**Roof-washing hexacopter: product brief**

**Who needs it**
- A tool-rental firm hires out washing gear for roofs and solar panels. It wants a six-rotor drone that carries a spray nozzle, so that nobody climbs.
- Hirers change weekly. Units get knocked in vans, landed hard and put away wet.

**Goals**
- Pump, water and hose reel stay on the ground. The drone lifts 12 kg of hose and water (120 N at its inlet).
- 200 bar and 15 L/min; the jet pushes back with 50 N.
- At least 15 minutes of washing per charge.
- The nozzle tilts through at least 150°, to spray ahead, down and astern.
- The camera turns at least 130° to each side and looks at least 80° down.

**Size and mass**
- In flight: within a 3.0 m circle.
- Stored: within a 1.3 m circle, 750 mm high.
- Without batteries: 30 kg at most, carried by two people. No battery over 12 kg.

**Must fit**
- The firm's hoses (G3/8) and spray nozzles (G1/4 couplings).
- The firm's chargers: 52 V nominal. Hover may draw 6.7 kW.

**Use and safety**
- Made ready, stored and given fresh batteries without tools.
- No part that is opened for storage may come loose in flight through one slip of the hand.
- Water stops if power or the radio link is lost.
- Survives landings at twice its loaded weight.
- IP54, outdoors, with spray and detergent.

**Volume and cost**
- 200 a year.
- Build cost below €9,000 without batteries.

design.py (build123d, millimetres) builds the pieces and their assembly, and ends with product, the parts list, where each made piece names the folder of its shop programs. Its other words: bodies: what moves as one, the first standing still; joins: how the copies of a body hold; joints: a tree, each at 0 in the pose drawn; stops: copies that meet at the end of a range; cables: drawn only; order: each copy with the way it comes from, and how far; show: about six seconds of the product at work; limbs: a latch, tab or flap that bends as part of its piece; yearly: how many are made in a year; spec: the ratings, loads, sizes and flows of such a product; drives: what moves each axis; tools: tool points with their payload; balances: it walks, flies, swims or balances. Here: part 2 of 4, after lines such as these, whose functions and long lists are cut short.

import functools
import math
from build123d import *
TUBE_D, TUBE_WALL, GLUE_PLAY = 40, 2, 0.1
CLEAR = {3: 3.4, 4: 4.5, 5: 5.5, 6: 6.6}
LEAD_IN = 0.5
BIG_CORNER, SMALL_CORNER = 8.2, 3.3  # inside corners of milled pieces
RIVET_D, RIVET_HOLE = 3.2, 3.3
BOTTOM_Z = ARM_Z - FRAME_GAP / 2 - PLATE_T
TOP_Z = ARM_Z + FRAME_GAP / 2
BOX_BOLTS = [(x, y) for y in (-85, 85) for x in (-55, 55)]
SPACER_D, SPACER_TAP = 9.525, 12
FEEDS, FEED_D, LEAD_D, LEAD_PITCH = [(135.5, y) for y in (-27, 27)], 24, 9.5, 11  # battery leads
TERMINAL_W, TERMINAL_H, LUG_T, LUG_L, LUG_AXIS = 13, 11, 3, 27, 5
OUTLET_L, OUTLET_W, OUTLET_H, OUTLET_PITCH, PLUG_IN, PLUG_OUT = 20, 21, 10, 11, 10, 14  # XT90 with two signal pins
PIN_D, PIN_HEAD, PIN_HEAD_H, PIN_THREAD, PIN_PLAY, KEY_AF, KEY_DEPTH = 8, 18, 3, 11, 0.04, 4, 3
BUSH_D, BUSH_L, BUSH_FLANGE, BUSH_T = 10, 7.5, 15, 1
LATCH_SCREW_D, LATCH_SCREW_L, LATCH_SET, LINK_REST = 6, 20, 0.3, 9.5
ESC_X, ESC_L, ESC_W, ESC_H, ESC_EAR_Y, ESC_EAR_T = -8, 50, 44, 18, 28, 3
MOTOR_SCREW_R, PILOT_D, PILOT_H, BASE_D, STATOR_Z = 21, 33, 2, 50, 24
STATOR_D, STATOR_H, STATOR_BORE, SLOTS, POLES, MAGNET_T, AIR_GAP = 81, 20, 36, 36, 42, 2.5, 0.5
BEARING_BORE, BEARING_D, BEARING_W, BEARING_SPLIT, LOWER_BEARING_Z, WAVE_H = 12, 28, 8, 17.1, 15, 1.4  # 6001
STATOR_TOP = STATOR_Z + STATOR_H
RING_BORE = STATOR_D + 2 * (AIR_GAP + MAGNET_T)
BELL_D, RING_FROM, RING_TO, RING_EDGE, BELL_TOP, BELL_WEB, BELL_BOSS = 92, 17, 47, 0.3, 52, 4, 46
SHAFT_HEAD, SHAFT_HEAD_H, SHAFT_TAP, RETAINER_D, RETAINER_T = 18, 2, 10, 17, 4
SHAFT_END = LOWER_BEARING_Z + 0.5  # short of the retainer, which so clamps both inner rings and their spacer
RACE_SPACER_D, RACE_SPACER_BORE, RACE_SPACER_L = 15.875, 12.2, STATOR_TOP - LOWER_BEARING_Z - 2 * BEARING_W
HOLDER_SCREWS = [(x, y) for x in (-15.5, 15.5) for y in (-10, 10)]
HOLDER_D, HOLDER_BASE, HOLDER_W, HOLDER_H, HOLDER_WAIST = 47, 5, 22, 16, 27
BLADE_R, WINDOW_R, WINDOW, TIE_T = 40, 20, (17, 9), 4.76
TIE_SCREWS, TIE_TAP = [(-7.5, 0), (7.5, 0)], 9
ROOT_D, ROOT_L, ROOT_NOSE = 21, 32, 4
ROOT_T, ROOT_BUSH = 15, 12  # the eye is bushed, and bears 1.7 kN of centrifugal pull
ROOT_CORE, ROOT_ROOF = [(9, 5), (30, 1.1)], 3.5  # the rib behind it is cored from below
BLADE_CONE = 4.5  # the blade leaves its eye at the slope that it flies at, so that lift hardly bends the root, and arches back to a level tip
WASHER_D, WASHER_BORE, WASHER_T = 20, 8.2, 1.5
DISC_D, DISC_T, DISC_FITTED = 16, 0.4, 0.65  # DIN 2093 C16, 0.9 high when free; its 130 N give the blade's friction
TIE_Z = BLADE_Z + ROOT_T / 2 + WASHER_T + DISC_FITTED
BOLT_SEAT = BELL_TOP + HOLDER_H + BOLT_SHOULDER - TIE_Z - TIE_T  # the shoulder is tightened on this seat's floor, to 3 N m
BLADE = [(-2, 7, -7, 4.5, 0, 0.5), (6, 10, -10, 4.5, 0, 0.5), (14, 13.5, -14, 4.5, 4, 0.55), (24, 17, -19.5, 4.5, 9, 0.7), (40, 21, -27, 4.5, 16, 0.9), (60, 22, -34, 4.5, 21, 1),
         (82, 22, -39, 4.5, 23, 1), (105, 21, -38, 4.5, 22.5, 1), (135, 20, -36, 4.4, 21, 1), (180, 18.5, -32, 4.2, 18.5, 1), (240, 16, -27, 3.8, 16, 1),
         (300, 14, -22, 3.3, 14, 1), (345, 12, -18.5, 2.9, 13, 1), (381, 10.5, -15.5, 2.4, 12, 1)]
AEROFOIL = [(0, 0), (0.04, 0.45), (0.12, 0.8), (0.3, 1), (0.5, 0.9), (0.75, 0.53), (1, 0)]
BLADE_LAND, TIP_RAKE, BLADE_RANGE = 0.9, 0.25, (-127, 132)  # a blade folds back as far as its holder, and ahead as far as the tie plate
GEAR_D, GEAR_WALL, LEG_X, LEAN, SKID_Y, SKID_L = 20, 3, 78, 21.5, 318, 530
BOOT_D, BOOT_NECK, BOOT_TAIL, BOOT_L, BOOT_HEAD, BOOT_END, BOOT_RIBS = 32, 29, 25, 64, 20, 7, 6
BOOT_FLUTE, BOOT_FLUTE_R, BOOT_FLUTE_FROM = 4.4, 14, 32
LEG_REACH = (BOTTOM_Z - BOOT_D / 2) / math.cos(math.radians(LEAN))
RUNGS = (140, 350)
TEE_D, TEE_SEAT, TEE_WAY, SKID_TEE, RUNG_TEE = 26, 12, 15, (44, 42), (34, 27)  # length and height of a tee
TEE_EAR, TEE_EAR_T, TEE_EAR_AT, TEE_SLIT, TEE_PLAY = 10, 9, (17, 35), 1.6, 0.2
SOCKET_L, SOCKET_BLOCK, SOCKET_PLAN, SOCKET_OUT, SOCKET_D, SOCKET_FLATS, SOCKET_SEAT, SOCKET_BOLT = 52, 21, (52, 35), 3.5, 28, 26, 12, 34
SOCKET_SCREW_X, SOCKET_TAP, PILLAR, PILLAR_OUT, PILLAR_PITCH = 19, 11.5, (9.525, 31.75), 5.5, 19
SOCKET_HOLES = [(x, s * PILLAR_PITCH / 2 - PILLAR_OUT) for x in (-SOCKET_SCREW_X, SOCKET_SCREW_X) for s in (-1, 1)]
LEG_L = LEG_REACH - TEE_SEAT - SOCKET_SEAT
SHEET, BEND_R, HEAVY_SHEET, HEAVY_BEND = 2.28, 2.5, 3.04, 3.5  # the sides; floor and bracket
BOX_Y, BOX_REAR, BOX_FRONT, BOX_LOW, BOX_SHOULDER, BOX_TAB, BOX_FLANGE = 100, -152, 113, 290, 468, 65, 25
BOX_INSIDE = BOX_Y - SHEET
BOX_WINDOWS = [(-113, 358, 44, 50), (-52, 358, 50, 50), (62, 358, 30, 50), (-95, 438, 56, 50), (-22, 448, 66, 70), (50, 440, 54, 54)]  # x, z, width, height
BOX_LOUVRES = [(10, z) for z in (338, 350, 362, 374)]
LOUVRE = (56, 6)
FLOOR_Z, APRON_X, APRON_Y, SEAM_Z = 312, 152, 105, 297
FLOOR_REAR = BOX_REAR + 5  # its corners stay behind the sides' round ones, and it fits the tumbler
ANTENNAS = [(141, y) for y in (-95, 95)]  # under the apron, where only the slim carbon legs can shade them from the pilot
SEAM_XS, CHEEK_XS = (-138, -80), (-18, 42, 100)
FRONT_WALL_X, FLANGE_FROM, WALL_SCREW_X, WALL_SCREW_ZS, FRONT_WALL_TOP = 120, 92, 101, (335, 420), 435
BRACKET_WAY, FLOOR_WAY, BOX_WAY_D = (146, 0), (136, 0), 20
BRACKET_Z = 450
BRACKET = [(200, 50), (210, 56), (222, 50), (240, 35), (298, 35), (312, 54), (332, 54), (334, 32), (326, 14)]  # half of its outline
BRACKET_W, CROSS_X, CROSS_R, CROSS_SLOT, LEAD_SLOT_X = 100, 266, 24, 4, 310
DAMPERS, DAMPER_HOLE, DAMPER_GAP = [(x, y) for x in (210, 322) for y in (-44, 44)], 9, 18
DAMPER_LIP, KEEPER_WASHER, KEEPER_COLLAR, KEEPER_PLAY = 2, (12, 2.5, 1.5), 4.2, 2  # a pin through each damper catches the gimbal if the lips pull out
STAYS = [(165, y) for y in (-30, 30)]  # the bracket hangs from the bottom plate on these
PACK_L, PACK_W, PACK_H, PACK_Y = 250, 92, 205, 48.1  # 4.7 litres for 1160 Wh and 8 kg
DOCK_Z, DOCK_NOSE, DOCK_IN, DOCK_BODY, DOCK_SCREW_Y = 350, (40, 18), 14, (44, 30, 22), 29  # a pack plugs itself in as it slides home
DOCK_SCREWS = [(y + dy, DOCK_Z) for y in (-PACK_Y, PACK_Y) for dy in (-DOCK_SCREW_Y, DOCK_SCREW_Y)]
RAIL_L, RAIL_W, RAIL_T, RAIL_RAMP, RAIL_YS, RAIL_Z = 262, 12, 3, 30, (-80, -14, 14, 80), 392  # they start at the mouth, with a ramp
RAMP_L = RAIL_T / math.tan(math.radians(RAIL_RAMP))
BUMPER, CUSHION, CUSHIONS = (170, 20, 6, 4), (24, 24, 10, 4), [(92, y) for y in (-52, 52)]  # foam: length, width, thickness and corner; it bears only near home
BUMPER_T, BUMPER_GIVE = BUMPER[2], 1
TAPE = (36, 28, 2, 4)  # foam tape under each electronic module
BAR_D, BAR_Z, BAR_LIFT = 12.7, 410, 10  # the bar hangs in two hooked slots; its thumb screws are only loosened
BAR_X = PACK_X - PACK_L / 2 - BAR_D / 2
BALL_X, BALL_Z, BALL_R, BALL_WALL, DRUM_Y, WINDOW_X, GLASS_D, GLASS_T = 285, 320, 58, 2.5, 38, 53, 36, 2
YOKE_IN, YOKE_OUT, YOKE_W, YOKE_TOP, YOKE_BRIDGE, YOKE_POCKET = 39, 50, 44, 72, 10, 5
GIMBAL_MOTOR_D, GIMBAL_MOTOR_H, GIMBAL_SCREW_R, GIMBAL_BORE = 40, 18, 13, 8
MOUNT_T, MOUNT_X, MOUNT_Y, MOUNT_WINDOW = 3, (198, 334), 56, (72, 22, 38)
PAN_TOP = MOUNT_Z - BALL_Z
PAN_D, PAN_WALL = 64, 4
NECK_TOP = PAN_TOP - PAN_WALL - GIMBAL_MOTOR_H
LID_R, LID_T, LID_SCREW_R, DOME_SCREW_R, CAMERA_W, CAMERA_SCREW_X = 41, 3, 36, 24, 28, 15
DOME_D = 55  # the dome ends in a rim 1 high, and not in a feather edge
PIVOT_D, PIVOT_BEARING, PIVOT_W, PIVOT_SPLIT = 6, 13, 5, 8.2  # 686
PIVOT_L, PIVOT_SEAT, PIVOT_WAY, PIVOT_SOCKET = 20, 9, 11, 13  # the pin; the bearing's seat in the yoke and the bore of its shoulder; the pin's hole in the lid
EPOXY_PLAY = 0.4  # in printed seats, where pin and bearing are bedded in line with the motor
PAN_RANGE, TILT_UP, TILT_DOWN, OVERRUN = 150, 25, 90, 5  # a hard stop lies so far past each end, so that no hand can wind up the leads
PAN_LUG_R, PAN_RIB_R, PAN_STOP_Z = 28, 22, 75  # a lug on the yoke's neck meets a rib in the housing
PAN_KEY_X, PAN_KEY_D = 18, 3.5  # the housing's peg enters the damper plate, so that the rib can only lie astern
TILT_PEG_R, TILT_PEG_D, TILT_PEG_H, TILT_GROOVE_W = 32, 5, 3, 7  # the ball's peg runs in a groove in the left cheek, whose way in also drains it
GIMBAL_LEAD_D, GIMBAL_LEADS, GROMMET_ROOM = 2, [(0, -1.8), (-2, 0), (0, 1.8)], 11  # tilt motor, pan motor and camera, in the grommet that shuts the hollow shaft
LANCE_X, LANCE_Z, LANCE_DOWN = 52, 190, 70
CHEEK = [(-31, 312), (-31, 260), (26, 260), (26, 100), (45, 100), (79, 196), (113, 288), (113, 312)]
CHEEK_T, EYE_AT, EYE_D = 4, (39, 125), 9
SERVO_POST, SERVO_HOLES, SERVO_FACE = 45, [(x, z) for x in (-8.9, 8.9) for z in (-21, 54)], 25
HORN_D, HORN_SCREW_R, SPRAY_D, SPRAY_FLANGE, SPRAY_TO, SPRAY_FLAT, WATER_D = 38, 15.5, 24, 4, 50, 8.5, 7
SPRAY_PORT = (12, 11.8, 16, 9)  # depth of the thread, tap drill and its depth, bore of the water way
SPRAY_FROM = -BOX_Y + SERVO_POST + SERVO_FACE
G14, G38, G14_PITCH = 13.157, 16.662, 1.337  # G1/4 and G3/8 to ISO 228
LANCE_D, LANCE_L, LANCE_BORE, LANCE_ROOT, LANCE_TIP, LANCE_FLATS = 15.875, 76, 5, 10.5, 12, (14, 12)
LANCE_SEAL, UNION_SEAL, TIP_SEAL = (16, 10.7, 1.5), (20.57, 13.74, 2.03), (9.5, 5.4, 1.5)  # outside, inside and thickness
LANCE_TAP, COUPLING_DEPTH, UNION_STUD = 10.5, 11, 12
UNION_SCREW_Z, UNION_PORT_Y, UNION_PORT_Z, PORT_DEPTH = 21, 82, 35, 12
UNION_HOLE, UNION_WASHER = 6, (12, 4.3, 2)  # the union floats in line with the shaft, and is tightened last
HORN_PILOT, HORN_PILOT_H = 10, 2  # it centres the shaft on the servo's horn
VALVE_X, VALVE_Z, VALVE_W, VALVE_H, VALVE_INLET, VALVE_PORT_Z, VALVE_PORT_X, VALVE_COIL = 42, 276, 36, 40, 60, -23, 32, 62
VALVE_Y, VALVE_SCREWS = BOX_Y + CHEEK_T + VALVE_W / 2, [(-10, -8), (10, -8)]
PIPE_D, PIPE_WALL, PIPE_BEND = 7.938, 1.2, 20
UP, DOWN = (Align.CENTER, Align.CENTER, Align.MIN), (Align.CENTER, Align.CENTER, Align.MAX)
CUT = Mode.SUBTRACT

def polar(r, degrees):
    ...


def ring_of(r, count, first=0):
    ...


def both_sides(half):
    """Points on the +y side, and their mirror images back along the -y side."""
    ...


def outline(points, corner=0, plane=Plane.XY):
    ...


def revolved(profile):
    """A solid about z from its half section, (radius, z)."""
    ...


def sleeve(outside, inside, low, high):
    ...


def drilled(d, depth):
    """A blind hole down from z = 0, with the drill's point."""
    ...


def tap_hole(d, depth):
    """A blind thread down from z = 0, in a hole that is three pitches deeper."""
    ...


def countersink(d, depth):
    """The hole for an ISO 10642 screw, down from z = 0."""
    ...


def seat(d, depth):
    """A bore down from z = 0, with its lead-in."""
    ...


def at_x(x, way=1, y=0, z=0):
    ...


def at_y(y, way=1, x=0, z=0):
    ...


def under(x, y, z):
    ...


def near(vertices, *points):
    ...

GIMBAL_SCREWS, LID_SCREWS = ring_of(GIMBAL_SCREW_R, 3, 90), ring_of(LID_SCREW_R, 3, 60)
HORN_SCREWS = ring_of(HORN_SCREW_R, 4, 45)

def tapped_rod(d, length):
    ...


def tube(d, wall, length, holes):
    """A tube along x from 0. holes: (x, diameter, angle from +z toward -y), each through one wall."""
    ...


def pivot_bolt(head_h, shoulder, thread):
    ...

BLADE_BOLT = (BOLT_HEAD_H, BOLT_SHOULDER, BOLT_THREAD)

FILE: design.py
def shaft_profile():
    """The head end is pressed into the bell; the ground journal slides through the bearings, so that no ball is pressed."""
    journal, grip, top = (BEARING_BORE - 0.01) / 2, (BEARING_BORE + 0.04) / 2, BELL_TOP + SHAFT_HEAD_H
    return [(0, top), (SHAFT_HEAD / 2 - LEAD_IN, top), (SHAFT_HEAD / 2, top - LEAD_IN), (SHAFT_HEAD / 2, BELL_TOP), (grip + 0.4, BELL_TOP), (grip, BELL_TOP - 0.4), (grip, STATOR_TOP + 1),
            (journal, STATOR_TOP + 0.5), (journal, SHAFT_END + LEAD_IN), (journal - LEAD_IN, SHAFT_END), (0, SHAFT_END)]


def make_motor_shaft():
    with BuildPart() as shaft:
        add(revolved(shaft_profile()))
        with Locations(under(0, 0, SHAFT_END)):
            add(tap_hole(5, SHAFT_TAP), mode=CUT)
    return shaft.part


def make_bearing_spacer():
    return sleeve(RACE_SPACER_D, RACE_SPACER_BORE, 0, RACE_SPACER_L)


def make_retainer():
    with BuildPart() as retainer:
        Cylinder(RETAINER_D / 2, RETAINER_T, align=DOWN)
        add(countersink(5, RETAINER_T), mode=CUT)
    return retainer.part


def make_blade_holder():
    """z = 0 lies on the bell; the shaft's head centres it."""
    with BuildPart() as holder:
        with BuildSketch() as foot:
            Circle(HOLDER_D / 2)
            SlotCenterToCenter(2 * BLADE_R, HOLDER_W, rotation=90)
            fillet(near(foot.vertices(), *[(x, y) for x in (-HOLDER_W / 2, HOLDER_W / 2) for y in (-HOLDER_D / 2, HOLDER_D / 2)]), SMALL_CORNER)
        extrude(amount=HOLDER_BASE)
        with BuildSketch():
            SlotCenterToCenter(2 * BLADE_R, HOLDER_W, rotation=90)
        extrude(amount=HOLDER_H)
        Cylinder(HOLDER_W / 2, TIE_Z - BELL_TOP, align=UP)
        with BuildSketch(), Locations((0, WINDOW_R), (0, -WINDOW_R)):
            SlotOverall(*WINDOW, rotation=90)
        extrude(amount=HOLDER_H, mode=CUT)
        with Locations(under(0, 0, 0)):
            add(seat(SHAFT_HEAD + 0.05, SHAFT_HEAD_H + 0.5), mode=CUT)
        with Locations(*HOLDER_SCREWS):
            Hole(CLEAR[4] / 2)
        with Locations((0, BLADE_R, HOLDER_H), (0, -BLADE_R, HOLDER_H)):
            Hole(3)
            Cylinder(PIN_D / 2, BOLT_SEAT, align=DOWN, mode=CUT)
        with Locations(*[(x, y, TIE_Z - BELL_TOP) for x, y in TIE_SCREWS]):
            add(tap_hole(3, TIE_TAP), mode=CUT)
    return holder.part


def make_tie_plate():
    with BuildPart() as plate:
        with BuildSketch() as top:
            SlotCenterToCenter(2 * BLADE_R, HOLDER_W, rotation=90)
            Circle(HOLDER_WAIST / 2)
            fillet(near(top.vertices(), *[(x, y) for x in (-HOLDER_W / 2, HOLDER_W / 2) for y in (-HOLDER_W / 2, HOLDER_W / 2)]), HOLDER_W)
            with Locations((0, WINDOW_R), (0, -WINDOW_R)):
                SlotOverall(*WINDOW, rotation=90, mode=CUT)
        extrude(amount=TIE_T)
        with Locations((0, BLADE_R), (0, -BLADE_R)):
            Hole(PIN_D / 2)
        with Locations(*TIE_SCREWS):
            Hole(CLEAR[3] / 2)
    return plate.part


def make_blade_bolt():
    return pivot_bolt(*BLADE_BOLT)


def chord_point(row, y, lift=0):
    """A point of a blade's section, lift above its chord; the tip's section is raked."""
    x, _, _, thick, pitch, share = row
    arch = x * (1 - x / BLADE[-1][0]) * math.tan(math.radians(BLADE_CONE))
    return Vector(x + TIP_RAKE * y * (row is BLADE[-1]), y, arch + y * math.tan(math.radians(pitch)) - (share - 0.5) * (thick - BLADE_LAND) + lift)


def blade_root():
    """The eye that lies between the washers, and runs out into the blade as a pointed rib."""
    eye, nose, lean = ROOT_D / 2, ROOT_NOSE / 2, math.degrees(math.acos((ROOT_D - ROOT_NOSE) / 2 / ROOT_L))
    with BuildPart() as root:
        with BuildSketch():
            add(outline(both_sides([polar(eye, lean), (ROOT_L + polar(nose, lean)[0], polar(nose, lean)[1])])[::-1]))
            Circle(eye)
            with Locations((ROOT_L, 0)):
                Circle(nose)
        extrude(amount=ROOT_T / 2, both=True, taper=1)
        extrude(outline(both_sides([(ROOT_L + ROOT_NOSE, nose), (eye, ROOT_T / 2), (-ROOT_D, ROOT_T / 2)]), plane=Plane.XZ), ROOT_D, both=True, mode=Mode.INTERSECT)
    return root.part


def root_core():
    with BuildPart() as core:
        extrude(outline(both_sides(ROOT_CORE)[::-1], 1, Plane.XY.offset(-ROOT_T / 2)), ROOT_T, taper=1)
        with Locations((0, 0, -ROOT_ROOF)):
            add(blade_root(), mode=Mode.INTERSECT)
    return core.part


def make_blade_ccw():
    """The blade lies along +x from its bolt, leading edge toward +y."""
    sections = []
    for row in BLADE:
        _, lead, trail, thick, _, share = row
        upper, lower = ([chord_point(row, lead + (trail - lead) * f, way * (BLADE_LAND / 2 + part * (thick - BLADE_LAND) * t)) for f, t in AEROFOIL] for way, part in ((1, share), (-1, 1 - share)))
        with BuildLine() as section:
            add([Edge.make_spline(side, parameters=[f ** 0.8 for f, _ in AEROFOIL]) for side in (upper, lower)])
            Line(upper[0], lower[0])
            Line(upper[-1], lower[-1])
        sections.append(Face(section.wire()))
    with BuildPart() as blade:
        loft(sections)
        add(blade_root())
        add(root_core(), mode=CUT)
        Hole(ROOT_BUSH / 2)
    return blade.part


def make_blade_cw():
    with BuildPart() as blade:
        add(make_blade_ccw())
        mirror(about=Plane.XZ, mode=Mode.REPLACE)
    return blade.part


# ---------------------------------------------------------------- landing gear
LEG_HOLES = [(z - TEE_SEAT, RIVET_HOLE, 90) for z in RUNGS] + [(LEG_REACH - SOCKET_BOLT - TEE_SEAT, CLEAR[4], angle) for angle in (0, 180)]
SKID_HOLES = [(SKID_L / 2 - LEG_X, RIVET_HOLE, 90), (SKID_L / 2 + LEG_X, RIVET_HOLE, 270)]
RUNG_L = 2 * (LEG_X - TEE_SEAT)


def make_leg():
    return tube(GEAR_D, GEAR_WALL, LEG_L, LEG_HOLES)


def make_skid():
    return tube(GEAR_D, GEAR_WALL, SKID_L, SKID_HOLES)


def make_rung():
    return tube(GEAR_D, GEAR_WALL, RUNG_L, [])


def tee_body(length, height, pinch):
    """A tee's outside: the run along x, the branch up z."""
    with BuildPart() as body:
        Cylinder(TEE_D / 2, length, rotation=(0, 90, 0))
        Cylinder(TEE_D / 2 - 0.3, height, align=UP)
        if pinch:
            with BuildSketch(Plane.XZ), Locations(TEE_EAR_AT):
                Circle(TEE_EAR / 2)
                Rectangle(TEE_EAR, TEE_EAR, align=(Align.MAX, Align.CENTER))
            extrude(amount=TEE_EAR_T / 2, both=True, taper=2)
    return body.part


def tee_run(length):
    with BuildPart() as core:
        Cylinder((GEAR_D + TEE_PLAY) / 2, length, rotation=(0, 90, 0))
    return core.part


def tee_branch(top, pinch):
    """The socket for the branch tube, with its seat and slit."""
    with BuildPart() as core:
        add(revolved([(0, 0), (TEE_WAY / 2, 0), (TEE_WAY / 2, TEE_SEAT), ((GEAR_D + TEE_PLAY) / 2, TEE_SEAT), ((GEAR_D + TEE_PLAY) / 2, top), (0, top)]))
        if pinch:
            with Locations((0, 0, top)):
                Box(TEE_EAR_AT[0] + TEE_EAR, TEE_SLIT, top - TEE_SEAT - TEE_EAR, align=(Align.MIN, Align.CENTER, Align.MAX))
    return core.part


def tee(length, height, pinch):
    with BuildPart() as part:
        add(tee_body(length, height, pinch))
        add([tee_run(length), tee_branch(height, pinch)], mode=CUT)
        with Locations(at_y(0, -1)):
            Cylinder(RIVET_HOLE / 2, TEE_D, align=UP, mode=CUT)
        if pinch:
            with Locations(at_y(0, 1, *TEE_EAR_AT)):
                Hole(CLEAR[3] / 2)
    return part.part


def make_skid_tee():
    return tee(*SKID_TEE, True)


def make_rung_tee():
    return tee(*RUNG_TEE, False)


def boot_body():
    """The closed end lies on z = 0; a ribbed head takes the landing."""
    r = BOOT_D / 2
    with BuildPart() as body:
        add(revolved([(0, 0), (r - 3, 0), (r, 3), (r, BOOT_HEAD - 2), (BOOT_NECK / 2, BOOT_HEAD), (BOOT_TAIL / 2, BOOT_L), (0, BOOT_L)]))
        with PolarLocations(r + 1, BOOT_RIBS):
            Cylinder(BOOT_FLUTE / 2, BOOT_HEAD, align=UP, mode=CUT)
        with Locations((0, 0, BOOT_FLUTE_FROM)), PolarLocations(BOOT_FLUTE_R, BOOT_RIBS):
            Cylinder(BOOT_FLUTE / 2, BOOT_L, align=UP, mode=CUT)
    return body.part


def make_skid_boot():
    with BuildPart() as boot:
        add(boot_body())
        with Locations((0, 0, BOOT_L)):
            add(seat(GEAR_D - 0.4, BOOT_L - BOOT_END), mode=CUT)
    return boot.part


SOCKET_FACE = Location((0, 0, 0), (LEAN, 0, 0))


def make_leg_socket():
    """z runs up the leg; the origin is on the slanted face that lies under the bottom plate."""
    with BuildPart() as socket:
        with BuildSketch(Plane.XY.offset(-SOCKET_BLOCK)), Locations((0, -SOCKET_OUT)):
            RectangleRounded(*SOCKET_PLAN, 6)
        extrude(amount=2 * SOCKET_BLOCK)
        with BuildSketch(Plane.XY.offset(-SOCKET_L)):
            Circle(SOCKET_D / 2 - 0.5)
            Rectangle(SOCKET_FLATS - 1, SOCKET_D, mode=Mode.INTERSECT)
        extrude(amount=SOCKET_L - SOCKET_BLOCK)
        split(bisect_by=Plane(SOCKET_FACE), keep=Keep.BOTTOM)
        with Locations(under(0, 0, -SOCKET_L)):
            add(seat(GEAR_D + GLUE_PLAY, SOCKET_L - SOCKET_SEAT), mode=CUT)
        with Locations(SOCKET_FACE), Locations(*SOCKET_HOLES):
            add(tap_hole(5, SOCKET_TAP), mode=CUT)
        with Locations(at_x(0, z=-SOCKET_BOLT)):
            Hole(CLEAR[4] / 2)
    return socket.part


# ---------------------------------------------------------------- battery box and camera bracket
def bend_section(path, thick, radius):
    """Bent sheet seen along its bends; path is its outer face, and turns left by right angles."""
    points = [Vector(*p) for p in path]
    normals = [Vector(0, 0, 1).cross(b - a).normalized() * thick for a, b in zip(points, points[1:])]
    inner = [points[0] + normals[0], *[p + n + m for p, n, m in zip(points[1:], normals, normals[1:])], points[-1] + normals[-1]]
    with BuildSketch() as sketch:
        add(outline([*points, *reversed(inner)]))
        fillet(near(sketch.vertices(), *path[1:-1]), radius + thick)
        fillet(near(sketch.vertices(), *[(p.X, p.Y) for p in inner[1:-1]]), radius)
    return sketch.sketch


def make_box_side_right():
    """The origin is under the middle of the frame, on the floor."""
    neck = BOTTOM_Z - 12
    with BuildPart() as side:
        extrude(Plane.YZ * bend_section([(BOX_FLANGE - BOX_Y, BOTTOM_Z), (-BOX_Y, BOTTOM_Z), (-BOX_Y, BOX_LOW)], SHEET, BEND_R), -BOX_REAR, both=True)
        with BuildSketch(Plane.XZ) as blank:
            add(outline([(BOX_REAR, BOX_LOW), (BOX_FRONT, BOX_LOW), (BOX_FRONT, BOX_SHOULDER), (BOX_TAB, neck), (BOX_TAB, TOP_Z), (-BOX_TAB, TOP_Z), (-BOX_TAB, neck), (BOX_REAR, BOX_SHOULDER)]))
            fillet(blank.vertices(), 5)
            for x, z, width, height in BOX_WINDOWS:
                with Locations((x, z)):
                    RectangleRounded(width, height, 8, mode=CUT)
            with Locations(*BOX_LOUVRES):
                SlotOverall(*LOUVRE, mode=CUT)
            with Locations(*[(x, SEAM_Z) for x in SEAM_XS + CHEEK_XS], *[(WALL_SCREW_X, z) for z in WALL_SCREW_ZS]):
                Circle(CLEAR[4] / 2, mode=CUT)
            with Locations((BAR_X, BAR_Z + BAR_LIFT / 2)):
                SlotCenterToCenter(BAR_LIFT, CLEAR[5], rotation=90, mode=CUT)
            with Locations((BOX_REAR, BAR_Z + BAR_LIFT)):
                SlotCenterToCenter(2 * (BAR_X - BOX_REAR), CLEAR[5], mode=CUT)
        extrude(amount=BOX_Y + 1, mode=Mode.INTERSECT)
        with Locations(*[(x, y, BOTTOM_Z) for x, y in BOX_BOLTS]):
            Hole(CLEAR[5] / 2, 2 * SHEET)
    return side.part


def make_box_side_left():
    with BuildPart() as side:
        add(make_box_side_right())
        mirror(about=Plane.XZ, mode=Mode.REPLACE)
    return side.part


def make_box_floor():
    relief, flat = BOX_FRONT + 4, BOX_INSIDE - HEAVY_SHEET - HEAVY_BEND - 2
    with BuildPart() as floor:
        extrude(Plane.YZ.offset(FLOOR_REAR) * bend_section([(BOX_INSIDE, BOX_LOW), (BOX_INSIDE, FLOOR_Z), (-BOX_INSIDE, FLOOR_Z), (-BOX_INSIDE, BOX_LOW)], HEAVY_SHEET, HEAVY_BEND), BOX_FRONT - FLOOR_REAR, dir=(1, 0, 0))
        with BuildSketch(Plane.XY.offset(FLOOR_Z)) as apron:
            add(outline(both_sides([(BOX_FRONT, flat), (relief, flat), (relief, APRON_Y), (APRON_X, APRON_Y)])))
            fillet(apron.vertices().group_by(Axis.X)[-1], 12)
        extrude(amount=HEAVY_SHEET, dir=(0, 0, -1))
        with Locations(*[at_y(0, 1, x, SEAM_Z) for x in SEAM_XS + CHEEK_XS]):
            Hole(CLEAR[4] / 2, 2 * BOX_Y)
        with Locations((*FLOOR_WAY, FLOOR_Z)):
            Hole(BOX_WAY_D / 2)
        with Locations(*[(x, y, FLOOR_Z) for x, y in ANTENNAS]):
            Hole(CLEAR[6] / 2)
        with BuildSketch(Plane.XY.offset(FLOOR_Z)), Locations(*[(x, y) for x in (-95, -40, 50) for y in (-PACK_Y, PACK_Y)]):
            RectangleRounded(40, 40, 8)  # air for the batteries
        extrude(amount=-HEAVY_SHEET, mode=CUT)
    return floor.part


def make_camera_bracket():
    """The box's front wall, bent back round the sides, and forward at its top into the bracket."""
    reach, face, side = FRONT_WALL_X + 10, FRONT_WALL_X + HEAVY_SHEET, BOX_Y + HEAVY_SHEET
    with BuildPart() as bracket:
        extrude(Plane.XY.offset(FLOOR_Z + 1) * bend_section([(FLANGE_FROM, -side), (face, -side), (face, side), (FLANGE_FROM, side)], HEAVY_SHEET, HEAVY_BEND),
                FRONT_WALL_TOP - FLOOR_Z - 1, dir=(0, 0, 1))
        extrude(Plane.XZ * bend_section([(reach, BRACKET_Z), (FRONT_WALL_X, BRACKET_Z), (FRONT_WALL_X, FRONT_WALL_TOP)], HEAVY_SHEET, HEAVY_BEND), BRACKET_W / 2, both=True)
        with BuildSketch(Plane.XY.offset(BRACKET_Z)) as top:
            add(outline(both_sides([(reach, BRACKET_W / 2), *BRACKET])))
            fillet(top.vertices().filter_by(lambda v: v.X > reach + 1), 8)
            with Locations((CROSS_X, 0)):
                for angle in (45, -45):
                    SlotCenterToCenter(2.7 * CROSS_R, CROSS_SLOT, rotation=angle, mode=CUT)
                with PolarLocations(CROSS_R, 4):
                    SlotOverall(CROSS_R, CROSS_SLOT, rotation=90, mode=CUT)
            with Locations((LEAD_SLOT_X, 0)):
                RectangleRounded(7, 18, 2, mode=CUT)
            with Locations(*DAMPERS):
                Circle(DAMPER_HOLE / 2, mode=CUT)
            with Locations(*STAYS):
                Circle(CLEAR[5] / 2, mode=CUT)
        extrude(amount=HEAVY_SHEET, dir=(0, 0, -1))
        with Locations(*[at_y(0, 1, WALL_SCREW_X, z) for z in WALL_SCREW_ZS]):
            Hole(CLEAR[4] / 2, 2 * BOX_Y)
        with Locations((*BRACKET_WAY, BRACKET_Z)):
            Hole(BOX_WAY_D / 2)
        with BuildSketch(Plane.YZ.offset(FRONT_WALL_X)):
            with Locations((-PACK_Y, DOCK_Z), (PACK_Y, DOCK_Z)):
                RectangleRounded(DOCK_NOSE[0] + 2, DOCK_NOSE[1] + 2, 2)
            with Locations(*DOCK_SCREWS):
                Circle(CLEAR[4] / 2)
        extrude(amount=HEAVY_SHEET, mode=CUT)
    return bracket.part


def make_bracket_stay():
    return tapped_rod(SPACER_D, BOTTOM_Z - BRACKET_Z)


def pad(length, width, thick, corner=0):
    with BuildPart() as part:
        with BuildSketch() as face:
            Rectangle(length, width)
            if corner:
                fillet(face.vertices(), corner)
        extrude(amount=thick)
    return part.part


def make_battery_rail():
    with BuildPart() as rail:
        extrude(outline([(0, 0), (RAIL_L, 0), (RAIL_L, RAIL_T), (RAMP_L, RAIL_T)], plane=Plane.XZ), RAIL_W / 2, both=True)
    return rail.part


def make_battery_bumper():
    return pad(*BUMPER)


def make_battery_cushion():
    return pad(*CUSHION)


def make_battery_bar():
    return tapped_rod(BAR_D, 2 * BOX_INSIDE)


def make_module_pad():
    return pad(*TAPE)


# ---------------------------------------------------------------- camera gimbal
def make_damper_plate():
    with BuildPart() as plate:
        with BuildSketch():
            with Locations((sum(MOUNT_X) / 2, 0)):
                RectangleRounded(MOUNT_X[1] - MOUNT_X[0], 2 * MOUNT_Y, 12)
            with Locations((CROSS_X, MOUNT_WINDOW[2]), (CROSS_X, -MOUNT_WINDOW[2])):
                RectangleRounded(*MOUNT_WINDOW[:2], 5, mode=CUT)
        extrude(amount=MOUNT_T)
        with Locations(*DAMPERS):
            Hole(DAMPER_HOLE / 2)
        with Locations((BALL_X, 0)):
            Hole(GIMBAL_BORE / 2)
            with Locations(*GIMBAL_SCREWS):
                Hole(CLEAR[3] / 2)
            with Locations((PAN_KEY_X, 0)):
                Hole(CLEAR[4] / 2)
    return plate.part


def pan_stop(inside, outside, top, angle):
    """Lug and rib each take half of the arc that the yoke doesn't run through."""
    arc = 180 - PAN_RANGE - OVERRUN
    with BuildPart() as stop:
        revolve(outline([(inside, PAN_STOP_Z), (outside, PAN_STOP_Z), (outside, top), (inside, top)], plane=Plane.XZ.rotated((0, 0, angle - arc / 2))), Axis.Z, arc)
    return stop.part


def make_pan_housing():
    r, low = PAN_D / 2, YOKE_TOP + 1
    with BuildPart() as housing:
        add(revolved([(GROMMET_ROOM / 2, PAN_TOP), (r - 3, PAN_TOP), (r, PAN_TOP - 3), (r, low), (r - BALL_WALL, low), (r - BALL_WALL, PAN_TOP - PAN_WALL), (GROMMET_ROOM / 2, PAN_TOP - PAN_WALL)]))
        add(pan_stop(PAN_RIB_R, r - 1, PAN_TOP - PAN_WALL, 180))
        with Locations((PAN_KEY_X, 0, PAN_TOP)):
            Cylinder(PAN_KEY_D / 2, MOUNT_T, align=UP)
        chamfer(housing.edges().sort_by(Axis.Z)[-1], LEAD_IN)
        with Locations(*GIMBAL_SCREWS):
            Hole(CLEAR[3] / 2, 2 * PAN_TOP)
    return housing.part


def ball_slice(r, low, high):
    """What lies of a ball between two planes across the tilt axis."""
    with BuildPart() as part:
        Sphere(r, rotation=(90, 0, 0))
        with Locations((0, (low + high) / 2, 0)):
            Box(3 * r, high - low, 3 * r, mode=Mode.INTERSECT)
    return part.part


DOME_SCREWS = [(DOME_SCREW_R, 0), (-DOME_SCREW_R, 0)]
YOKE_WAY = (YOKE_IN + YOKE_OUT) / 2, YOKE_TOP - YOKE_BRIDGE / 2

def make_yoke():
    with BuildPart() as yoke:
        with BuildSketch(Plane.YZ) as front:
            Rectangle(2 * YOKE_OUT, YOKE_TOP, align=(Align.CENTER, Align.MIN))
            fillet(front.vertices().group_by(Axis.Y)[-1], 28)
            add(outline([(-YOKE_IN, -1), (YOKE_IN, -1), (YOKE_IN, YOKE_TOP - YOKE_BRIDGE), (-YOKE_IN, YOKE_TOP - YOKE_BRIDGE)]), mode=CUT)
            fillet(near(front.vertices(), (YOKE_IN, YOKE_TOP - YOKE_BRIDGE), (-YOKE_IN, YOKE_TOP - YOKE_BRIDGE)), 17)
        extrude(amount=YOKE_W / 2, both=True)
        add([ball_slice(BALL_R, YOKE_IN, YOKE_OUT), ball_slice(BALL_R, -YOKE_OUT, -YOKE_IN)])
        with Locations((0, 0, YOKE_TOP - 1)):
            Cylinder(GIMBAL_MOTOR_D / 2, NECK_TOP - YOKE_TOP + 1, align=UP)
        add(pan_stop(GIMBAL_MOTOR_D / 2 - 1, PAN_LUG_R, NECK_TOP, 0))
        with BuildSketch(Plane.XZ.offset(-YOKE_IN)):  # the groove's ends stop the ball
            past = OVERRUN - math.degrees((TILT_GROOVE_W - TILT_PEG_D) / 2 / TILT_PEG_R)
            with BuildLine(mode=Mode.PRIVATE):
                track = CenterArc((0, 0), TILT_PEG_R, 270 - TILT_DOWN - past, TILT_DOWN + TILT_UP + 2 * past)
            SlotArc(track, TILT_GROOVE_W)
            with Locations((0, -TILT_PEG_R)):
                Rectangle(TILT_GROOVE_W, BALL_R, align=(Align.CENTER, Align.MAX))
        extrude(amount=-TILT_PEG_H, mode=CUT)
        with Locations((0, 0, NECK_TOP)):
            Cylinder(GIMBAL_BORE / 2 + 1, NECK_TOP - YOKE_WAY[1] + 3, align=DOWN, mode=CUT)
        with Locations(*[under(x, y, YOKE_TOP - YOKE_BRIDGE) for x, y in ring_of(GIMBAL_SCREW_R, 3)]):
            CounterBoreHole(CLEAR[3] / 2, 3.2, NECK_TOP - YOKE_TOP + YOKE_BRIDGE - 6, 30)
        with BuildLine(Plane.YZ) as way:  # the leads run inside the left arm
            FilletPolyline((0, YOKE_WAY[1]), YOKE_WAY, (YOKE_WAY[0], GIMBAL_SCREW_R), radius=22.5)
        with BuildSketch(Plane.XZ), Locations((0, YOKE_WAY[1])):
            Circle(2.5)
        sweep(path=way.line, mode=CUT)
        with Locations(at_y(YOKE_OUT)):
            Cylinder(GIMBAL_MOTOR_D / 2 - 1, YOKE_POCKET, align=DOWN, mode=CUT)
            Hole(GIMBAL_BORE / 2, 20)
            with Locations(*GIMBAL_SCREWS):
                Hole(CLEAR[3] / 2, 20)
        with Locations(at_y(-YOKE_OUT, -1)):
            add(seat(PIVOT_BEARING + EPOXY_PLAY, PIVOT_SEAT), mode=CUT)
            Hole(PIVOT_WAY / 2, 20)
        for way in (1, -1):
            with Locations(at_y(way * YOKE_OUT, way)), Locations(*DOME_SCREWS):
                Cylinder(0.9, 9, align=DOWN, mode=CUT)
    return yoke.part


def make_yoke_dome():
    """z = 0 lies on the yoke's cheek."""
    with BuildPart() as dome:
        with Locations((0, 0, -YOKE_OUT)):
            Sphere(BALL_R)
        Cylinder(DOME_D / 2, BALL_R, align=UP, mode=Mode.INTERSECT)
        add(revolved([(0, 0), (GIMBAL_MOTOR_D / 2 - 1, 0), (GIMBAL_MOTOR_D / 2 - 1, 2), (0, 5)]), mode=CUT)
        with Locations(*DOME_SCREWS):
            Hole(1.2)
            with Locations((0, 0, 1.6)):
                Cylinder(2.4, 8, align=UP, mode=CUT)
    return dome.part


def make_camera_drum():
    inside, motor = DRUM_Y - BALL_WALL, YOKE_IN - GIMBAL_MOTOR_H
    with BuildPart() as drum:
        add(ball_slice(BALL_R, -DRUM_Y, DRUM_Y))
        split(bisect_by=Plane.YZ.offset(WINDOW_X), keep=Keep.BOTTOM)
        with BuildPart(mode=CUT):
            add(ball_slice(BALL_R - BALL_WALL, LID_T + 2 - DRUM_Y, inside))
            split(bisect_by=Plane.YZ.offset(WINDOW_X - 2 * GLASS_T), keep=Keep.BOTTOM)
        with Locations(at_y(DRUM_Y)):  # the tilt motor's well
            Cylinder(GIMBAL_MOTOR_D / 2 + 1 + BALL_WALL, DRUM_Y - motor + 3, align=DOWN)
            Cylinder(GIMBAL_MOTOR_D / 2 + 1, DRUM_Y - motor, align=DOWN, mode=CUT)
            Hole(GIMBAL_BORE / 2, DRUM_Y)
            with Locations(*GIMBAL_SCREWS):
                Hole(CLEAR[3] / 2, DRUM_Y)
        with Locations(at_y(DRUM_Y, z=-TILT_PEG_R)):
            Cylinder(TILT_PEG_D / 2, TILT_PEG_H, align=UP)
        with Locations(at_y(-DRUM_Y, -1)):
            Cylinder(LID_R + 0.2, LID_T, align=DOWN, mode=CUT)
            Cylinder(LID_R - 2.5, 10, align=DOWN, mode=CUT)
            with Locations((0, 0, -LID_T)), PolarLocations(LID_SCREW_R, 3, 60):
                with Locations((3, 0)):
                    Box(13, 7, 9, align=DOWN)
                Cylinder(0.9, 9, align=DOWN, mode=CUT)
        with Locations(at_x(WINDOW_X)):
            Cylinder(GLASS_D / 2 + 0.3, GLASS_T, align=DOWN, mode=CUT)
            Cylinder(GLASS_D / 2 - 3, 8, align=DOWN, mode=CUT)
    return drum.part


def make_drum_lid():
    """z = 0 is its outer face; the camera stands on its pedestal."""
    reach = DRUM_Y - CAMERA_W / 2
    with BuildPart() as lid:
        Cylinder(LID_R, LID_T, align=DOWN)
        with BuildSketch():
            SlotCenterToCenter(2 * CAMERA_SCREW_X, 20)
        extrude(amount=-reach)
        add(seat(PIVOT_D + EPOXY_PLAY, PIVOT_SOCKET), mode=CUT)
        with Locations((CAMERA_SCREW_X, 0), (-CAMERA_SCREW_X, 0)):
            CounterBoreHole(CLEAR[3] / 2, 3.2, reach - 6)
        with Locations(*LID_SCREWS):
            CounterBoreHole(1.2, 2.4, 1.5)
    return lid.part


# ---------------------------------------------------------------- washing head
UNION_SCREWS = [(0, -UNION_SCREW_Z), (0, UNION_SCREW_Z)]
CHEEK_HOLES = [(x, SEAM_Z) for x in CHEEK_XS] + [(LANCE_X + x, LANCE_Z + z) for x, z in SERVO_HOLES] + [(VALVE_X + x, VALVE_Z + z) for x, z in VALVE_SCREWS]
UNION_HOLES = [(LANCE_X + x, LANCE_Z + z) for x, z in UNION_SCREWS]


def make_cheek():
    """Flat, in (x, z) of the aircraft; the eye at its tip is for a safety line to the hose."""
    with BuildPart() as cheek:
        extrude(outline(CHEEK, 7), CHEEK_T, dir=(0, 0, 1))
        with Locations(*CHEEK_HOLES):
            Hole(CLEAR[4] / 2, 10)
        with Locations(*UNION_HOLES):
            Hole(UNION_HOLE / 2, 10)
        with Locations(EYE_AT):
            Hole(EYE_D / 2, 10)
    return cheek.part


def make_spray_shaft():
    """Along z, with the lance's port toward +x at z = 0."""
    thread, core, pilot, water = SPRAY_PORT
    with BuildPart() as shaft:
        add(revolved([(0, SPRAY_FROM), (HORN_D / 2, SPRAY_FROM), (HORN_D / 2, SPRAY_FROM + SPRAY_FLANGE), (SPRAY_D / 2, SPRAY_FROM + SPRAY_FLANGE), (SPRAY_D / 2, SPRAY_TO - LEAD_IN),
                      (SPRAY_D / 2 - LEAD_IN, SPRAY_TO), (0, SPRAY_TO)]))
        with Locations((0, 0, SPRAY_FROM)):
            Cylinder((HORN_PILOT - PIN_PLAY) / 2, HORN_PILOT_H, align=DOWN)
        chamfer(shaft.edges().sort_by(Axis.Z)[0], LEAD_IN)
        with Locations((0, 0, SPRAY_TO)):
            add([drilled(core, pilot), drilled(water, SPRAY_TO)], mode=CUT)
            Cylinder(G14 / 2, thread, align=DOWN, mode=CUT)
        with Locations((SPRAY_FLAT, 0, 0)):
            Box(SPRAY_D, SPRAY_D, LANCE_SEAL[0] + 4, align=(Align.MIN, Align.CENTER, Align.CENTER), mode=CUT)
        with Locations(at_x(SPRAY_FLAT)):  # M10 x 1
            add(drilled(9, LANCE_TAP + 2), mode=CUT)
            Cylinder(5, LANCE_TAP, align=DOWN, mode=CUT)
        with Locations(*[(x, y, SPRAY_FROM) for x, y in HORN_SCREWS]):
            Hole(CLEAR[3] / 2, 2 * SPRAY_FLANGE)
    return shaft.part


def lance_profile():
    """From the shoulder that seats on its seal at z = 0: M10 x 1 below, G1/4 at the tip, each with a relief."""
    bore, r, tip = LANCE_BORE / 2, LANCE_D / 2, LANCE_L + LANCE_TIP
    return [(bore, -LANCE_ROOT), (4.3, -LANCE_ROOT), (5, 0.7 - LANCE_ROOT), (5, -1.5), (4.3, -1.5), (4.3, 0), (r, 0), (r, LANCE_L), (5.6, LANCE_L), (5.6, LANCE_L + 2.5), (G14 / 2, LANCE_L + 2.5),
            (G14 / 2, tip - 1), (G14 / 2 - 1, tip), (bore, tip)]


def make_lance():
    with BuildPart() as lance:
        add(revolved(lance_profile()))
        with Locations((0, 0, LANCE_L)), PolarLocations(LANCE_FLATS[0] / 2, 2):  # for a spanner
            Box(LANCE_D, LANCE_D, LANCE_FLATS[1], align=(Align.MIN, Align.CENTER, Align.MAX), mode=CUT)
    return lance.part


# The pipe leaves the valve astern, turns back round the cheek's edge, and drops into the union
PIPE_Z, PIPE_TURN_X = VALVE_Z + VALVE_PORT_Z, 2
PIPE_START, PIPE_END = (VALVE_X - VALVE_PORT_X + PORT_DEPTH, VALVE_Y, PIPE_Z), (LANCE_X, UNION_PORT_Y, LANCE_Z + UNION_PORT_Z - PORT_DEPTH)


def make_feed_pipe():
    with BuildPart() as pipe:
        with BuildLine() as path:
            out = Line(PIPE_START, (PIPE_TURN_X, VALVE_Y, PIPE_Z))
            turn = TangentArc(out @ 1, (PIPE_TURN_X, UNION_PORT_Y, PIPE_Z), tangent=out % 1)
            back = Line(turn @ 1, (LANCE_X - PIPE_BEND, UNION_PORT_Y, PIPE_Z))
            drop = TangentArc(back @ 1, (LANCE_X, UNION_PORT_Y, PIPE_Z - PIPE_BEND), tangent=back % 1)
            Line(drop @ 1, PIPE_END)
        with BuildSketch(Plane(PIPE_START, z_dir=(-1, 0, 0))):
            Circle(PIPE_D / 2)
            Circle(PIPE_D / 2 - PIPE_WALL, mode=CUT)
        sweep(path=path.wire())
    return pipe.part


# ---------------------------------------------------------------- bought units
def make_stator():
    """A wound 8120 stator: hub, teeth with their shoes, and a coil on each tooth."""
    with BuildPart() as stator:
        add(sleeve(BASE_D + 4, STATOR_BORE, STATOR_Z, STATOR_TOP))
        with Locations((0, 0, STATOR_Z + STATOR_H / 2)):
            with PolarLocations(32.5, SLOTS):
                Box(12, 4.2, STATOR_H + 6)
            with PolarLocations(STATOR_D / 2 - 1.15, SLOTS):
                Box(2.1, 5.6, STATOR_H)
    return stator.part


def make_magnets():
    # 42 magnets in their spacing cage, as one ring
    with BuildPart() as magnets:
        add(sleeve(RING_BORE - 0.04, STATOR_D + 2 * AIR_GAP, STATOR_Z, STATOR_TOP))
        with Locations((0, 0, STATOR_Z)), PolarLocations(STATOR_D / 2 + AIR_GAP, POLES):
            Box(3.6, 1.2, STATOR_H, align=UP, mode=CUT)
    return magnets.part


def make_wave_washer():
    def wave(radius):
        return Edge.make_spline([(*polar(radius, a), (WAVE_H - 0.3) / 2 * (1 + math.cos(math.radians(3 * a)))) for a in range(0, 360, 10)], periodic=True)

    with BuildPart() as washer:
        extrude(Face.make_surface_from_curves(wave(11.5), wave(13.8)), amount=0.3, dir=(0, 0, 1))
    return washer.part


def make_disc_spring():
    """As fitted: its inner rim stands on z = 0."""
    return revolved([(WASHER_BORE / 2, 0), (DISC_D / 2, DISC_FITTED - DISC_T), (DISC_D / 2, DISC_FITTED), (WASHER_BORE / 2, DISC_T)])


def make_esc():
    """z = 0 is its cooling face, bedded in heat paste; the loom leaves toward -x, the phase leads toward +x."""
    with BuildPart() as esc:
        Box(ESC_L, ESC_W, ESC_H, align=DOWN)
        fillet(esc.edges().filter_by(Axis.Z), 6)
        with BuildSketch():
            SlotCenterToCenter(2 * ESC_EAR_Y, 10, rotation=90)
        extrude(amount=-ESC_EAR_T)
        with Locations((0, ESC_EAR_Y), (0, -ESC_EAR_Y)):
            Hole(CLEAR[3] / 2)
    return esc.part


def module(length, width, height, sockets, rear=0, fan=0):
    """A cased electronic unit on z = 0, with keyed sockets in its +x end, and some in its rear."""
    with BuildPart() as case:
        Box(length, width, height, align=UP)
        fillet(case.edges().filter_by(Axis.Z), 5)
        chamfer(case.edges().group_by(Axis.Z)[-1], 1.5)
        for end, count in ((1, sockets), (-1, rear)):
            for k in range(count):
                with Locations((end * length / 2, 10 * k - 5 * (count - 1), height / 2)):
                    Box(8, 8, 4.5, mode=CUT)
                    with Locations((0, 0, 2.5)):
                        Box(8, 3, 1.5, mode=CUT)
        if fan:
            with Locations((0, 0, height)):
                Box(fan, fan, 8, align=UP)
                Cylinder(fan / 2 - 1.5, 8, align=UP, mode=CUT)
                Cylinder(fan / 5, 7, align=UP)
                with Locations((0, 0, 4)), PolarLocations(fan / 3 - 1, 7):
                    Box(fan / 3, 0.8, 6, rotation=(40, 0, 0))
    return case.part


def dock_nose(play=0):
    """Two corners are cut off, so that a pack goes in one way up only."""
    y, z = DOCK_NOSE[0] / 2 + play, DOCK_NOSE[1] / 2 + play
    return outline([(-y, -z), (y, -z), (y, z - 5), (y - 5, z), (5 - y, z), (-y, z - 5)], 1.5, Plane.YZ)


def make_battery():
    """z = 0 slides on the rails; the socket is in its nose, the handle at its rear."""
    with BuildPart() as pack:
        Box(PACK_L, PACK_W, PACK_H, align=UP)
        fillet(pack.edges().filter_by(Axis.X), 5)
        chamfer(pack.faces().sort_by(Axis.X)[-1].edges(), 4)
        extrude(Pos(PACK_L / 2, 0, DOCK_Z - FLOOR_Z - RAIL_T) * dock_nose(0.2), DOCK_IN, dir=(-1, 0, 0), mode=CUT)
        with Locations((-PACK_L / 2, 0, PACK_H - 60)):
            Box(30, 80, 14, align=(Align.MAX, Align.CENTER, Align.CENTER))
            Box(22, 66, 14, align=(Align.MAX, Align.CENTER, Align.CENTER), mode=CUT)
    return pack.part


def make_battery_dock():
    """x = 0 lies on the front of the box's wall; the nose floats in the body, and its taper finds the pack's socket."""
    width, height, depth = DOCK_BODY
    with BuildPart() as dock:
        extrude(dock_nose(), HEAVY_SHEET + BUMPER_T - BUMPER_GIVE + DOCK_IN, dir=(-1, 0, 0))
        chamfer(dock.faces().sort_by(Axis.X)[0].edges(), 1.4)
        Box(depth, width, height, align=(Align.MIN, Align.CENTER, Align.CENTER))
        with BuildSketch(Plane.YZ):
            SlotCenterToCenter(2 * DOCK_SCREW_Y, 12)
            with GridLocations(2 * DOCK_SCREW_Y, 1, 2, 1):
                Circle(2, mode=CUT)
        extrude(amount=8)
    return dock.part


def make_battery_terminal():
    with BuildPart() as terminal:
        Box(TERMINAL_W, TERMINAL_W, TERMINAL_H, align=UP)
        Hole(3)
    return terminal.part


def make_cable_lug():
    """z = 0 lies on the terminal, and the barrel points along +x."""
    with BuildPart() as lug:
        with BuildSketch(), Locations((3, 0)):
            SlotCenterToCenter(6, TERMINAL_W)
        extrude(amount=LUG_T)
        with Locations(at_x(LUG_L, -1, z=LUG_AXIS)):
            Cylinder(LEAD_D / 2, LUG_L - 9, align=UP)
        Hole(3.2)
    return lug.part


def make_antenna():
    """z = 0 lies under the apron; the stud carries its lead up through the sheet."""
    return revolved([(0, 9), (3, 9), (3, 0), (6, 0), (6, -14), (4.5, -18), (4, -78), (2, -80), (0, -80)])


def keyed_nose(inset):
    """The XT90's nose along x, with two corners cut off so that it goes in one way only."""
    y, z = OUTLET_W / 2 - inset, OUTLET_H / 2 - inset
    return outline([(-y, -z), (y - 2.5, -z), (y, 2.5 - z), (y, z - 2.5), (y - 2.5, z), (-y, z)], plane=Plane.YZ)


def make_arm_socket():
    """The origin is the middle of its mouth, which faces +x."""
    with BuildPart() as socket:
        Box(OUTLET_L, OUTLET_W, OUTLET_H, align=(Align.MAX, Align.CENTER, Align.CENTER))
        extrude(keyed_nose(1), PLUG_IN, dir=(-1, 0, 0), mode=CUT)
    return socket.part


def make_arm_plug():
    with BuildPart() as plug:
        extrude(keyed_nose(0), PLUG_OUT, dir=(1, 0, 0))
        extrude(keyed_nose(1), PLUG_IN, dir=(-1, 0, 0))
    return plug.part


def gimbal_motor_half(profile):
    """Stator or rotor of a hollow-shaft motor: z = 0 is its mounting face."""
    with BuildPart() as half:
        add(revolved(profile))
        with Locations(*GIMBAL_SCREWS):
            Cylinder(1.5, 5.5, align=UP, mode=CUT)
    return half.part


def make_gimbal_stator():
    return gimbal_motor_half([(GIMBAL_BORE / 2, 0), (19, 0), (19, 6.5), (8, 6.5), (8, 15), (GIMBAL_BORE / 2, 15)])


def make_gimbal_rotor():
    return gimbal_motor_half([(GIMBAL_BORE / 2, 0), (GIMBAL_MOTOR_D / 2, 0), (GIMBAL_MOTOR_D / 2, 11), (8.02, 11), (8.02, GIMBAL_MOTOR_H - 15), (GIMBAL_BORE / 2, GIMBAL_MOTOR_H - 15)])


def make_camera():
    """A zoom camera block; the lens looks along +x, two threads face -y."""
    with BuildPart() as camera:
        Box(48, CAMERA_W, 36)
        fillet(camera.edges().filter_by(Axis.Y), 4)
        with Locations(at_x(24)):
            Cylinder(13, 10, align=UP)
            with Locations((0, 0, 10)):
                Cone(6, 11, 2, align=DOWN, mode=CUT)
        with Locations(*[at_y(-CAMERA_W / 2, 1, x) for x in (-CAMERA_SCREW_X, CAMERA_SCREW_X)]):
            Cylinder(1.5, 6, align=UP, mode=CUT)
    return camera.part


def make_keeper_pin():
    """z = 0 is under the head. Its collar sits in the damper's upper neck, and its shank hangs free in the lower."""
    head, shank, thick = KEEPER_WASHER
    with BuildPart() as pin:
        Cylinder(head / 2, thick, align=UP)
        Cylinder(KEEPER_COLLAR / 2, DAMPER_LIP + HEAVY_SHEET, align=DOWN)
        Cylinder(shank / 2, KEEPER_TOP - KEEPER_LOW + 2 * thick, align=DOWN)
    return pin.part


def make_damper():
    """A hollow silicone ball with a groove at each end; z = 0 is the lower plate's top."""
    neck, top = DAMPER_HOLE / 2, DAMPER_GAP + HEAVY_SHEET
    with BuildPart() as damper:
        with BuildSketch(Plane.XZ):
            with BuildLine():
                Polyline((6, 0), (neck, 0), (neck, -MOUNT_T), (6, -MOUNT_T), (5, -MOUNT_T - 2), (2, -MOUNT_T - 2), (2, top + 2), (5, top + 2), (6, top), (neck, top), (neck, DAMPER_GAP), (6, DAMPER_GAP))
                ThreePointArc((6, DAMPER_GAP), (10, DAMPER_GAP / 2), (6, 0))
            make_face()
        revolve(axis=Axis.Z)
    return damper.part


def make_servo_case():
    """z = 0 is under the ears, the output points up z, the long end lies toward -y."""
    with BuildPart() as case:
        with Locations((0, -16.5, -41)):
            Box(30, 66, 56, align=UP)
        fillet(case.edges().filter_by(Axis.Z), 1.5)
        with BuildSketch(), Locations((0, -16.5)):
            RectangleRounded(30, 83, 2.4)
        extrude(amount=4)
        Cylinder(9, 17, align=UP)
        with Locations((0, 0, 12)):
            Cylinder(4.05, 5, align=UP, mode=CUT)
        with Locations(*[(x, -z) for x, z in SERVO_HOLES]):
            Hole(CLEAR[4] / 2)
    return case.part


def make_servo_horn():
    with BuildPart() as horn:
        add(revolved([(0, 12.1), (4, 12.1), (4, 17.5), (7, 17.5), (7, SERVO_FACE - 6), (HORN_D / 2, SERVO_FACE - 6), (HORN_D / 2, SERVO_FACE), (0, SERVO_FACE)]))
        with Locations((0, 0, SERVO_FACE)):
            add(seat(HORN_PILOT, HORN_PILOT_H + 0.5), mode=CUT)
        with Locations(*[(x, y, SERVO_FACE) for x, y in HORN_SCREWS]):
            Hole(1.5, 8)
    return horn.part


UNION_L = BOX_Y - SPRAY_TO - UNION_SEAL[2] - 8


def make_union_body():
    """z = 0 lies on the cheek, the body points down z; the port looks toward -y."""
    port = UNION_PORT_Y - BOX_Y
    with BuildPart() as body:
        Cylinder(15, UNION_L, align=DOWN)
        with BuildSketch():
            SlotCenterToCenter(2 * UNION_SCREW_Z, 12, rotation=90)
        extrude(amount=-7)
        with BuildSketch(Plane.XZ), Locations((0, port)):
            RegularPolygon(8, 6, major_radius=False)
        extrude(amount=UNION_PORT_Z)
        with Locations(at_y(-UNION_PORT_Z, -1, z=port)):
            Cylinder(PIPE_D / 2, PORT_DEPTH, align=DOWN, mode=CUT)
            Cylinder(PIPE_D / 2 - PIPE_WALL, UNION_PORT_Z, align=DOWN, mode=CUT)
        with Locations((0, 0, -UNION_L)):
            Cylinder(7.02, 18, align=UP, mode=CUT)
            Cylinder(WATER_D / 2, UNION_L + port + 4, align=UP, mode=CUT)
        with Locations(*UNION_SCREWS):
            Cylinder(2, 7, align=DOWN, mode=CUT)
    return body.part


def make_union_rotor():
    """z = 0 seats on the seal at the shaft's end."""
    with BuildPart() as rotor:
        add(revolved([(WATER_D / 2, -UNION_STUD), (G14 / 2, -UNION_STUD), (G14 / 2, 0), (7, 0), (7, 25.9), (WATER_D / 2, 25.9)]))
        with BuildSketch():
            RegularPolygon(9.5, 6, major_radius=False)
            Circle(7, mode=CUT)
        extrude(amount=7.5)
    return rotor.part


def make_valve():
    """z = 0 is its top, and its -y side lies on the cheek; the hose screws in from below, G3/8."""
    bore = PIPE_D / 2 - PIPE_WALL
    with BuildPart() as valve:
        Box(44, VALVE_W, VALVE_H, align=DOWN)
        fillet(valve.edges().filter_by(Axis.Z), 4)
        Cylinder(12, VALVE_INLET, align=DOWN)
        with Locations((0, 0, -VALVE_INLET)):
            Cylinder(G38 / 2, PORT_DEPTH, align=UP, mode=CUT)
        with Locations(at_x(0, z=VALVE_PORT_Z)):
            Cylinder(16, VALVE_COIL, align=UP)  # the coil
        with BuildSketch(Plane.YZ), Locations((0, VALVE_PORT_Z)):
            RegularPolygon(8, 6, major_radius=False)
        extrude(amount=-VALVE_PORT_X)
        with Locations(at_x(-VALVE_PORT_X, -1, z=VALVE_PORT_Z)):
            Cylinder(PIPE_D / 2, PORT_DEPTH, align=DOWN, mode=CUT)
            Cylinder(bore, VALVE_PORT_X, align=DOWN, mode=CUT)
        with Locations((0, 0, VALVE_PORT_Z + 4)):
            Cylinder(WATER_D / 2, 2 * VALVE_H, align=DOWN, mode=CUT)
        with Locations(*[at_y(-VALVE_W / 2, 1, x, z) for x, z in VALVE_SCREWS]):
            Cylinder(2, 10, align=UP, mode=CUT)
    return valve.part


def make_coupling():
    """z = 0 is the mouth of its G1/4 thread; its ring of balls lies in the nozzle's groove."""
    return revolved([(G14 / 2, 0), (9.5, 0), (9.5, 12), (11.5, 13), (11.5, 32), (10, 34), (6, 34), (6, 30), (4.8, 29), (4.8, 27), (6, 26), (6, 16), (LANCE_BORE / 2, 16), (LANCE_BORE / 2, COUPLING_DEPTH), (G14 / 2, COUPLING_DEPTH)])


def make_nozzle():
    with BuildPart() as nozzle:
        add(revolved([(LANCE_BORE / 2, 16), (6, 16), (6, 26), (4.8, 27), (4.8, 29), (6, 30), (6, 34), (10, 35), (10, 48), (8, 51), (0.7, 51), (0.7, 46), (LANCE_BORE / 2, 43)]))
        with Locations((0, 0, 51)):
            Box(1.6, 20, 2, align=DOWN, mode=CUT)  # the slot that spreads the fan
    return nozzle.part


# ---------------------------------------------------------------- standard parts
CAP_HEADS = {3: (5.5, 2.5), 4: (7, 3), 5: (8.5, 4)}  # ISO 4762: head and key
BUTTON_HEADS = {3: (5.7, 1.65, 2), 4: (7.6, 2.2, 2.5), 5: (9.5, 2.75, 3), 6: (10.5, 3.3, 4)}  # ISO 7380: head, height and key
LOCK_NUTS = {3: (5.5, 2.4, 4), 4: (7, 3.2, 5), 6: (10, 5.2, 7)}  # ISO 10511: flats, hexagon and height
THIN_NUT = (6, 10, 3)  # ISO 4035: thread, flats and height


def screw(head, d, length, key):
    """head: its half section, from the axis at its top to the shank."""
    with BuildPart() as part:
        add(revolved([*head, (d / 2, 0.12 * d - length), (0.38 * d, -length), (0, -length)]))
        with BuildSketch(Plane.XY.offset(head[0][1])):
            RegularPolygon(key / 2, 6, major_radius=False)
        extrude(amount=-0.4 * d, mode=CUT)
    return part.part


@functools.cache
def cap_screw(d, length):
    head, key = CAP_HEADS[d]
    return screw([(0, d), (0.45 * head, d), (head / 2, 0.9 * d), (head / 2, 0), (d / 2, 0)], d, length, key)


@functools.cache
def button_screw(d, length):
    head, high, key = BUTTON_HEADS[d]
    return screw([(0, high), (0.22 * head, high), (0.45 * head, 0.4 * high), (head / 2, 0.15 * high), (head / 2, 0), (d / 2, 0)], d, length, key)


@functools.cache
def flush_screw(d, length):
    return screw([(0, 0), (1.12 * d, 0), (d / 2, -0.62 * d)], d, length, BUTTON_HEADS[d][2])


def make_latch_screw():
    return screw([(0, 0), (LATCH_SCREW_D / 2, 0)], LATCH_SCREW_D, LATCH_SCREW_L, 3)


def make_tapping_screw():
    return revolved([(0, 1.8), (1.4, 1.8), (2.1, 1.1), (2.1, 0), (1.1, 0), (1.1, -7.7), (0.2, -9.5), (0, -9.5)])


@functools.cache
def lock_nut(d):
    flats, hexagon, high = LOCK_NUTS[d]
    with BuildPart() as nut:
        with BuildSketch():
            RegularPolygon(flats / 2, 6, major_radius=False)
        extrude(amount=hexagon)
        with Locations((0, 0, hexagon)):
            Cone(0.47 * flats, 0.4 * flats, high - hexagon, align=UP)
        Hole(d / 2)
    return nut.part


def make_thin_nut():
    d, flats, high = THIN_NUT
    with BuildPart() as nut:
        with BuildSketch():
            RegularPolygon(flats / 2, 6, major_radius=False)
        extrude(amount=high)
        Hole(d / 2)
    return nut.part


def post_depth(length):
    return min(10, length / 2)


def post(d, flats, length, stud=0):
    """A hexagon standoff, tapped at both ends or with a stud under z = 0."""
    depth = post_depth(length)
    with BuildPart() as standoff:
        Cylinder(0.59 * flats, length, align=UP)
        chamfer(standoff.edges().filter_by(GeomType.CIRCLE), 0.08 * flats)
        with BuildSketch():
            RegularPolygon(flats / 2, 6, major_radius=False, rotation=30)
        extrude(amount=length, mode=Mode.INTERSECT)
        with Locations((0, 0, length)):
            Cylinder(d / 2, depth, align=DOWN, mode=CUT)
        if stud:
            Cylinder(d / 2, stud, align=DOWN)
        else:
            Cylinder(d / 2, depth, align=UP, mode=CUT)
    return standoff.part


def dowel(d, length):
    return revolved([(0, 0), (0.4 * d, 0), (d / 2, 0.1 * d), (d / 2, length - 0.1 * d), (0.4 * d, length), (0, length)])


def rivet(grip):
    """A closed-end blind rivet as set; the head stands on z = 0."""
    r, back = RIVET_D / 2, -grip - 0.2
    return revolved([(1, 1.1), (2, 0.9), (3, 0.4), (3, 0), (r, 0), (r, back), (2.2, back - 1.2), (r, back - RIVET_D), (0, back - RIVET_D), (0, 0.4), (1, 0.4)])


def make_hinge_bush():
    return revolved([(PIN_D / 2, BUSH_T), (BUSH_FLANGE / 2, BUSH_T), (BUSH_FLANGE / 2, 0), (BUSH_D / 2, 0), (BUSH_D / 2, BUSH_T - BUSH_L + 0.8), (BUSH_D / 2 - 0.5, BUSH_T - BUSH_L), (PIN_D / 2, BUSH_T - BUSH_L)])


def grommet(hole, panel, *bores):
    """A push-in grommet with a tapered lip; the panel reaches down from z = 0. bores: (x, y, diameter)."""
    r = hole / 2
    with BuildPart() as part:
        add(revolved([(0, 2), (r + 1.5, 2), (r + 2, 0), (r, 0), (r, -panel), (r + 0.8, -panel), (r - 0.5, -panel - 3), (0, -panel - 3)]))
        for x, y, d in bores:
            with Locations((x, y)):
                Hole(d / 2)
    return part.part
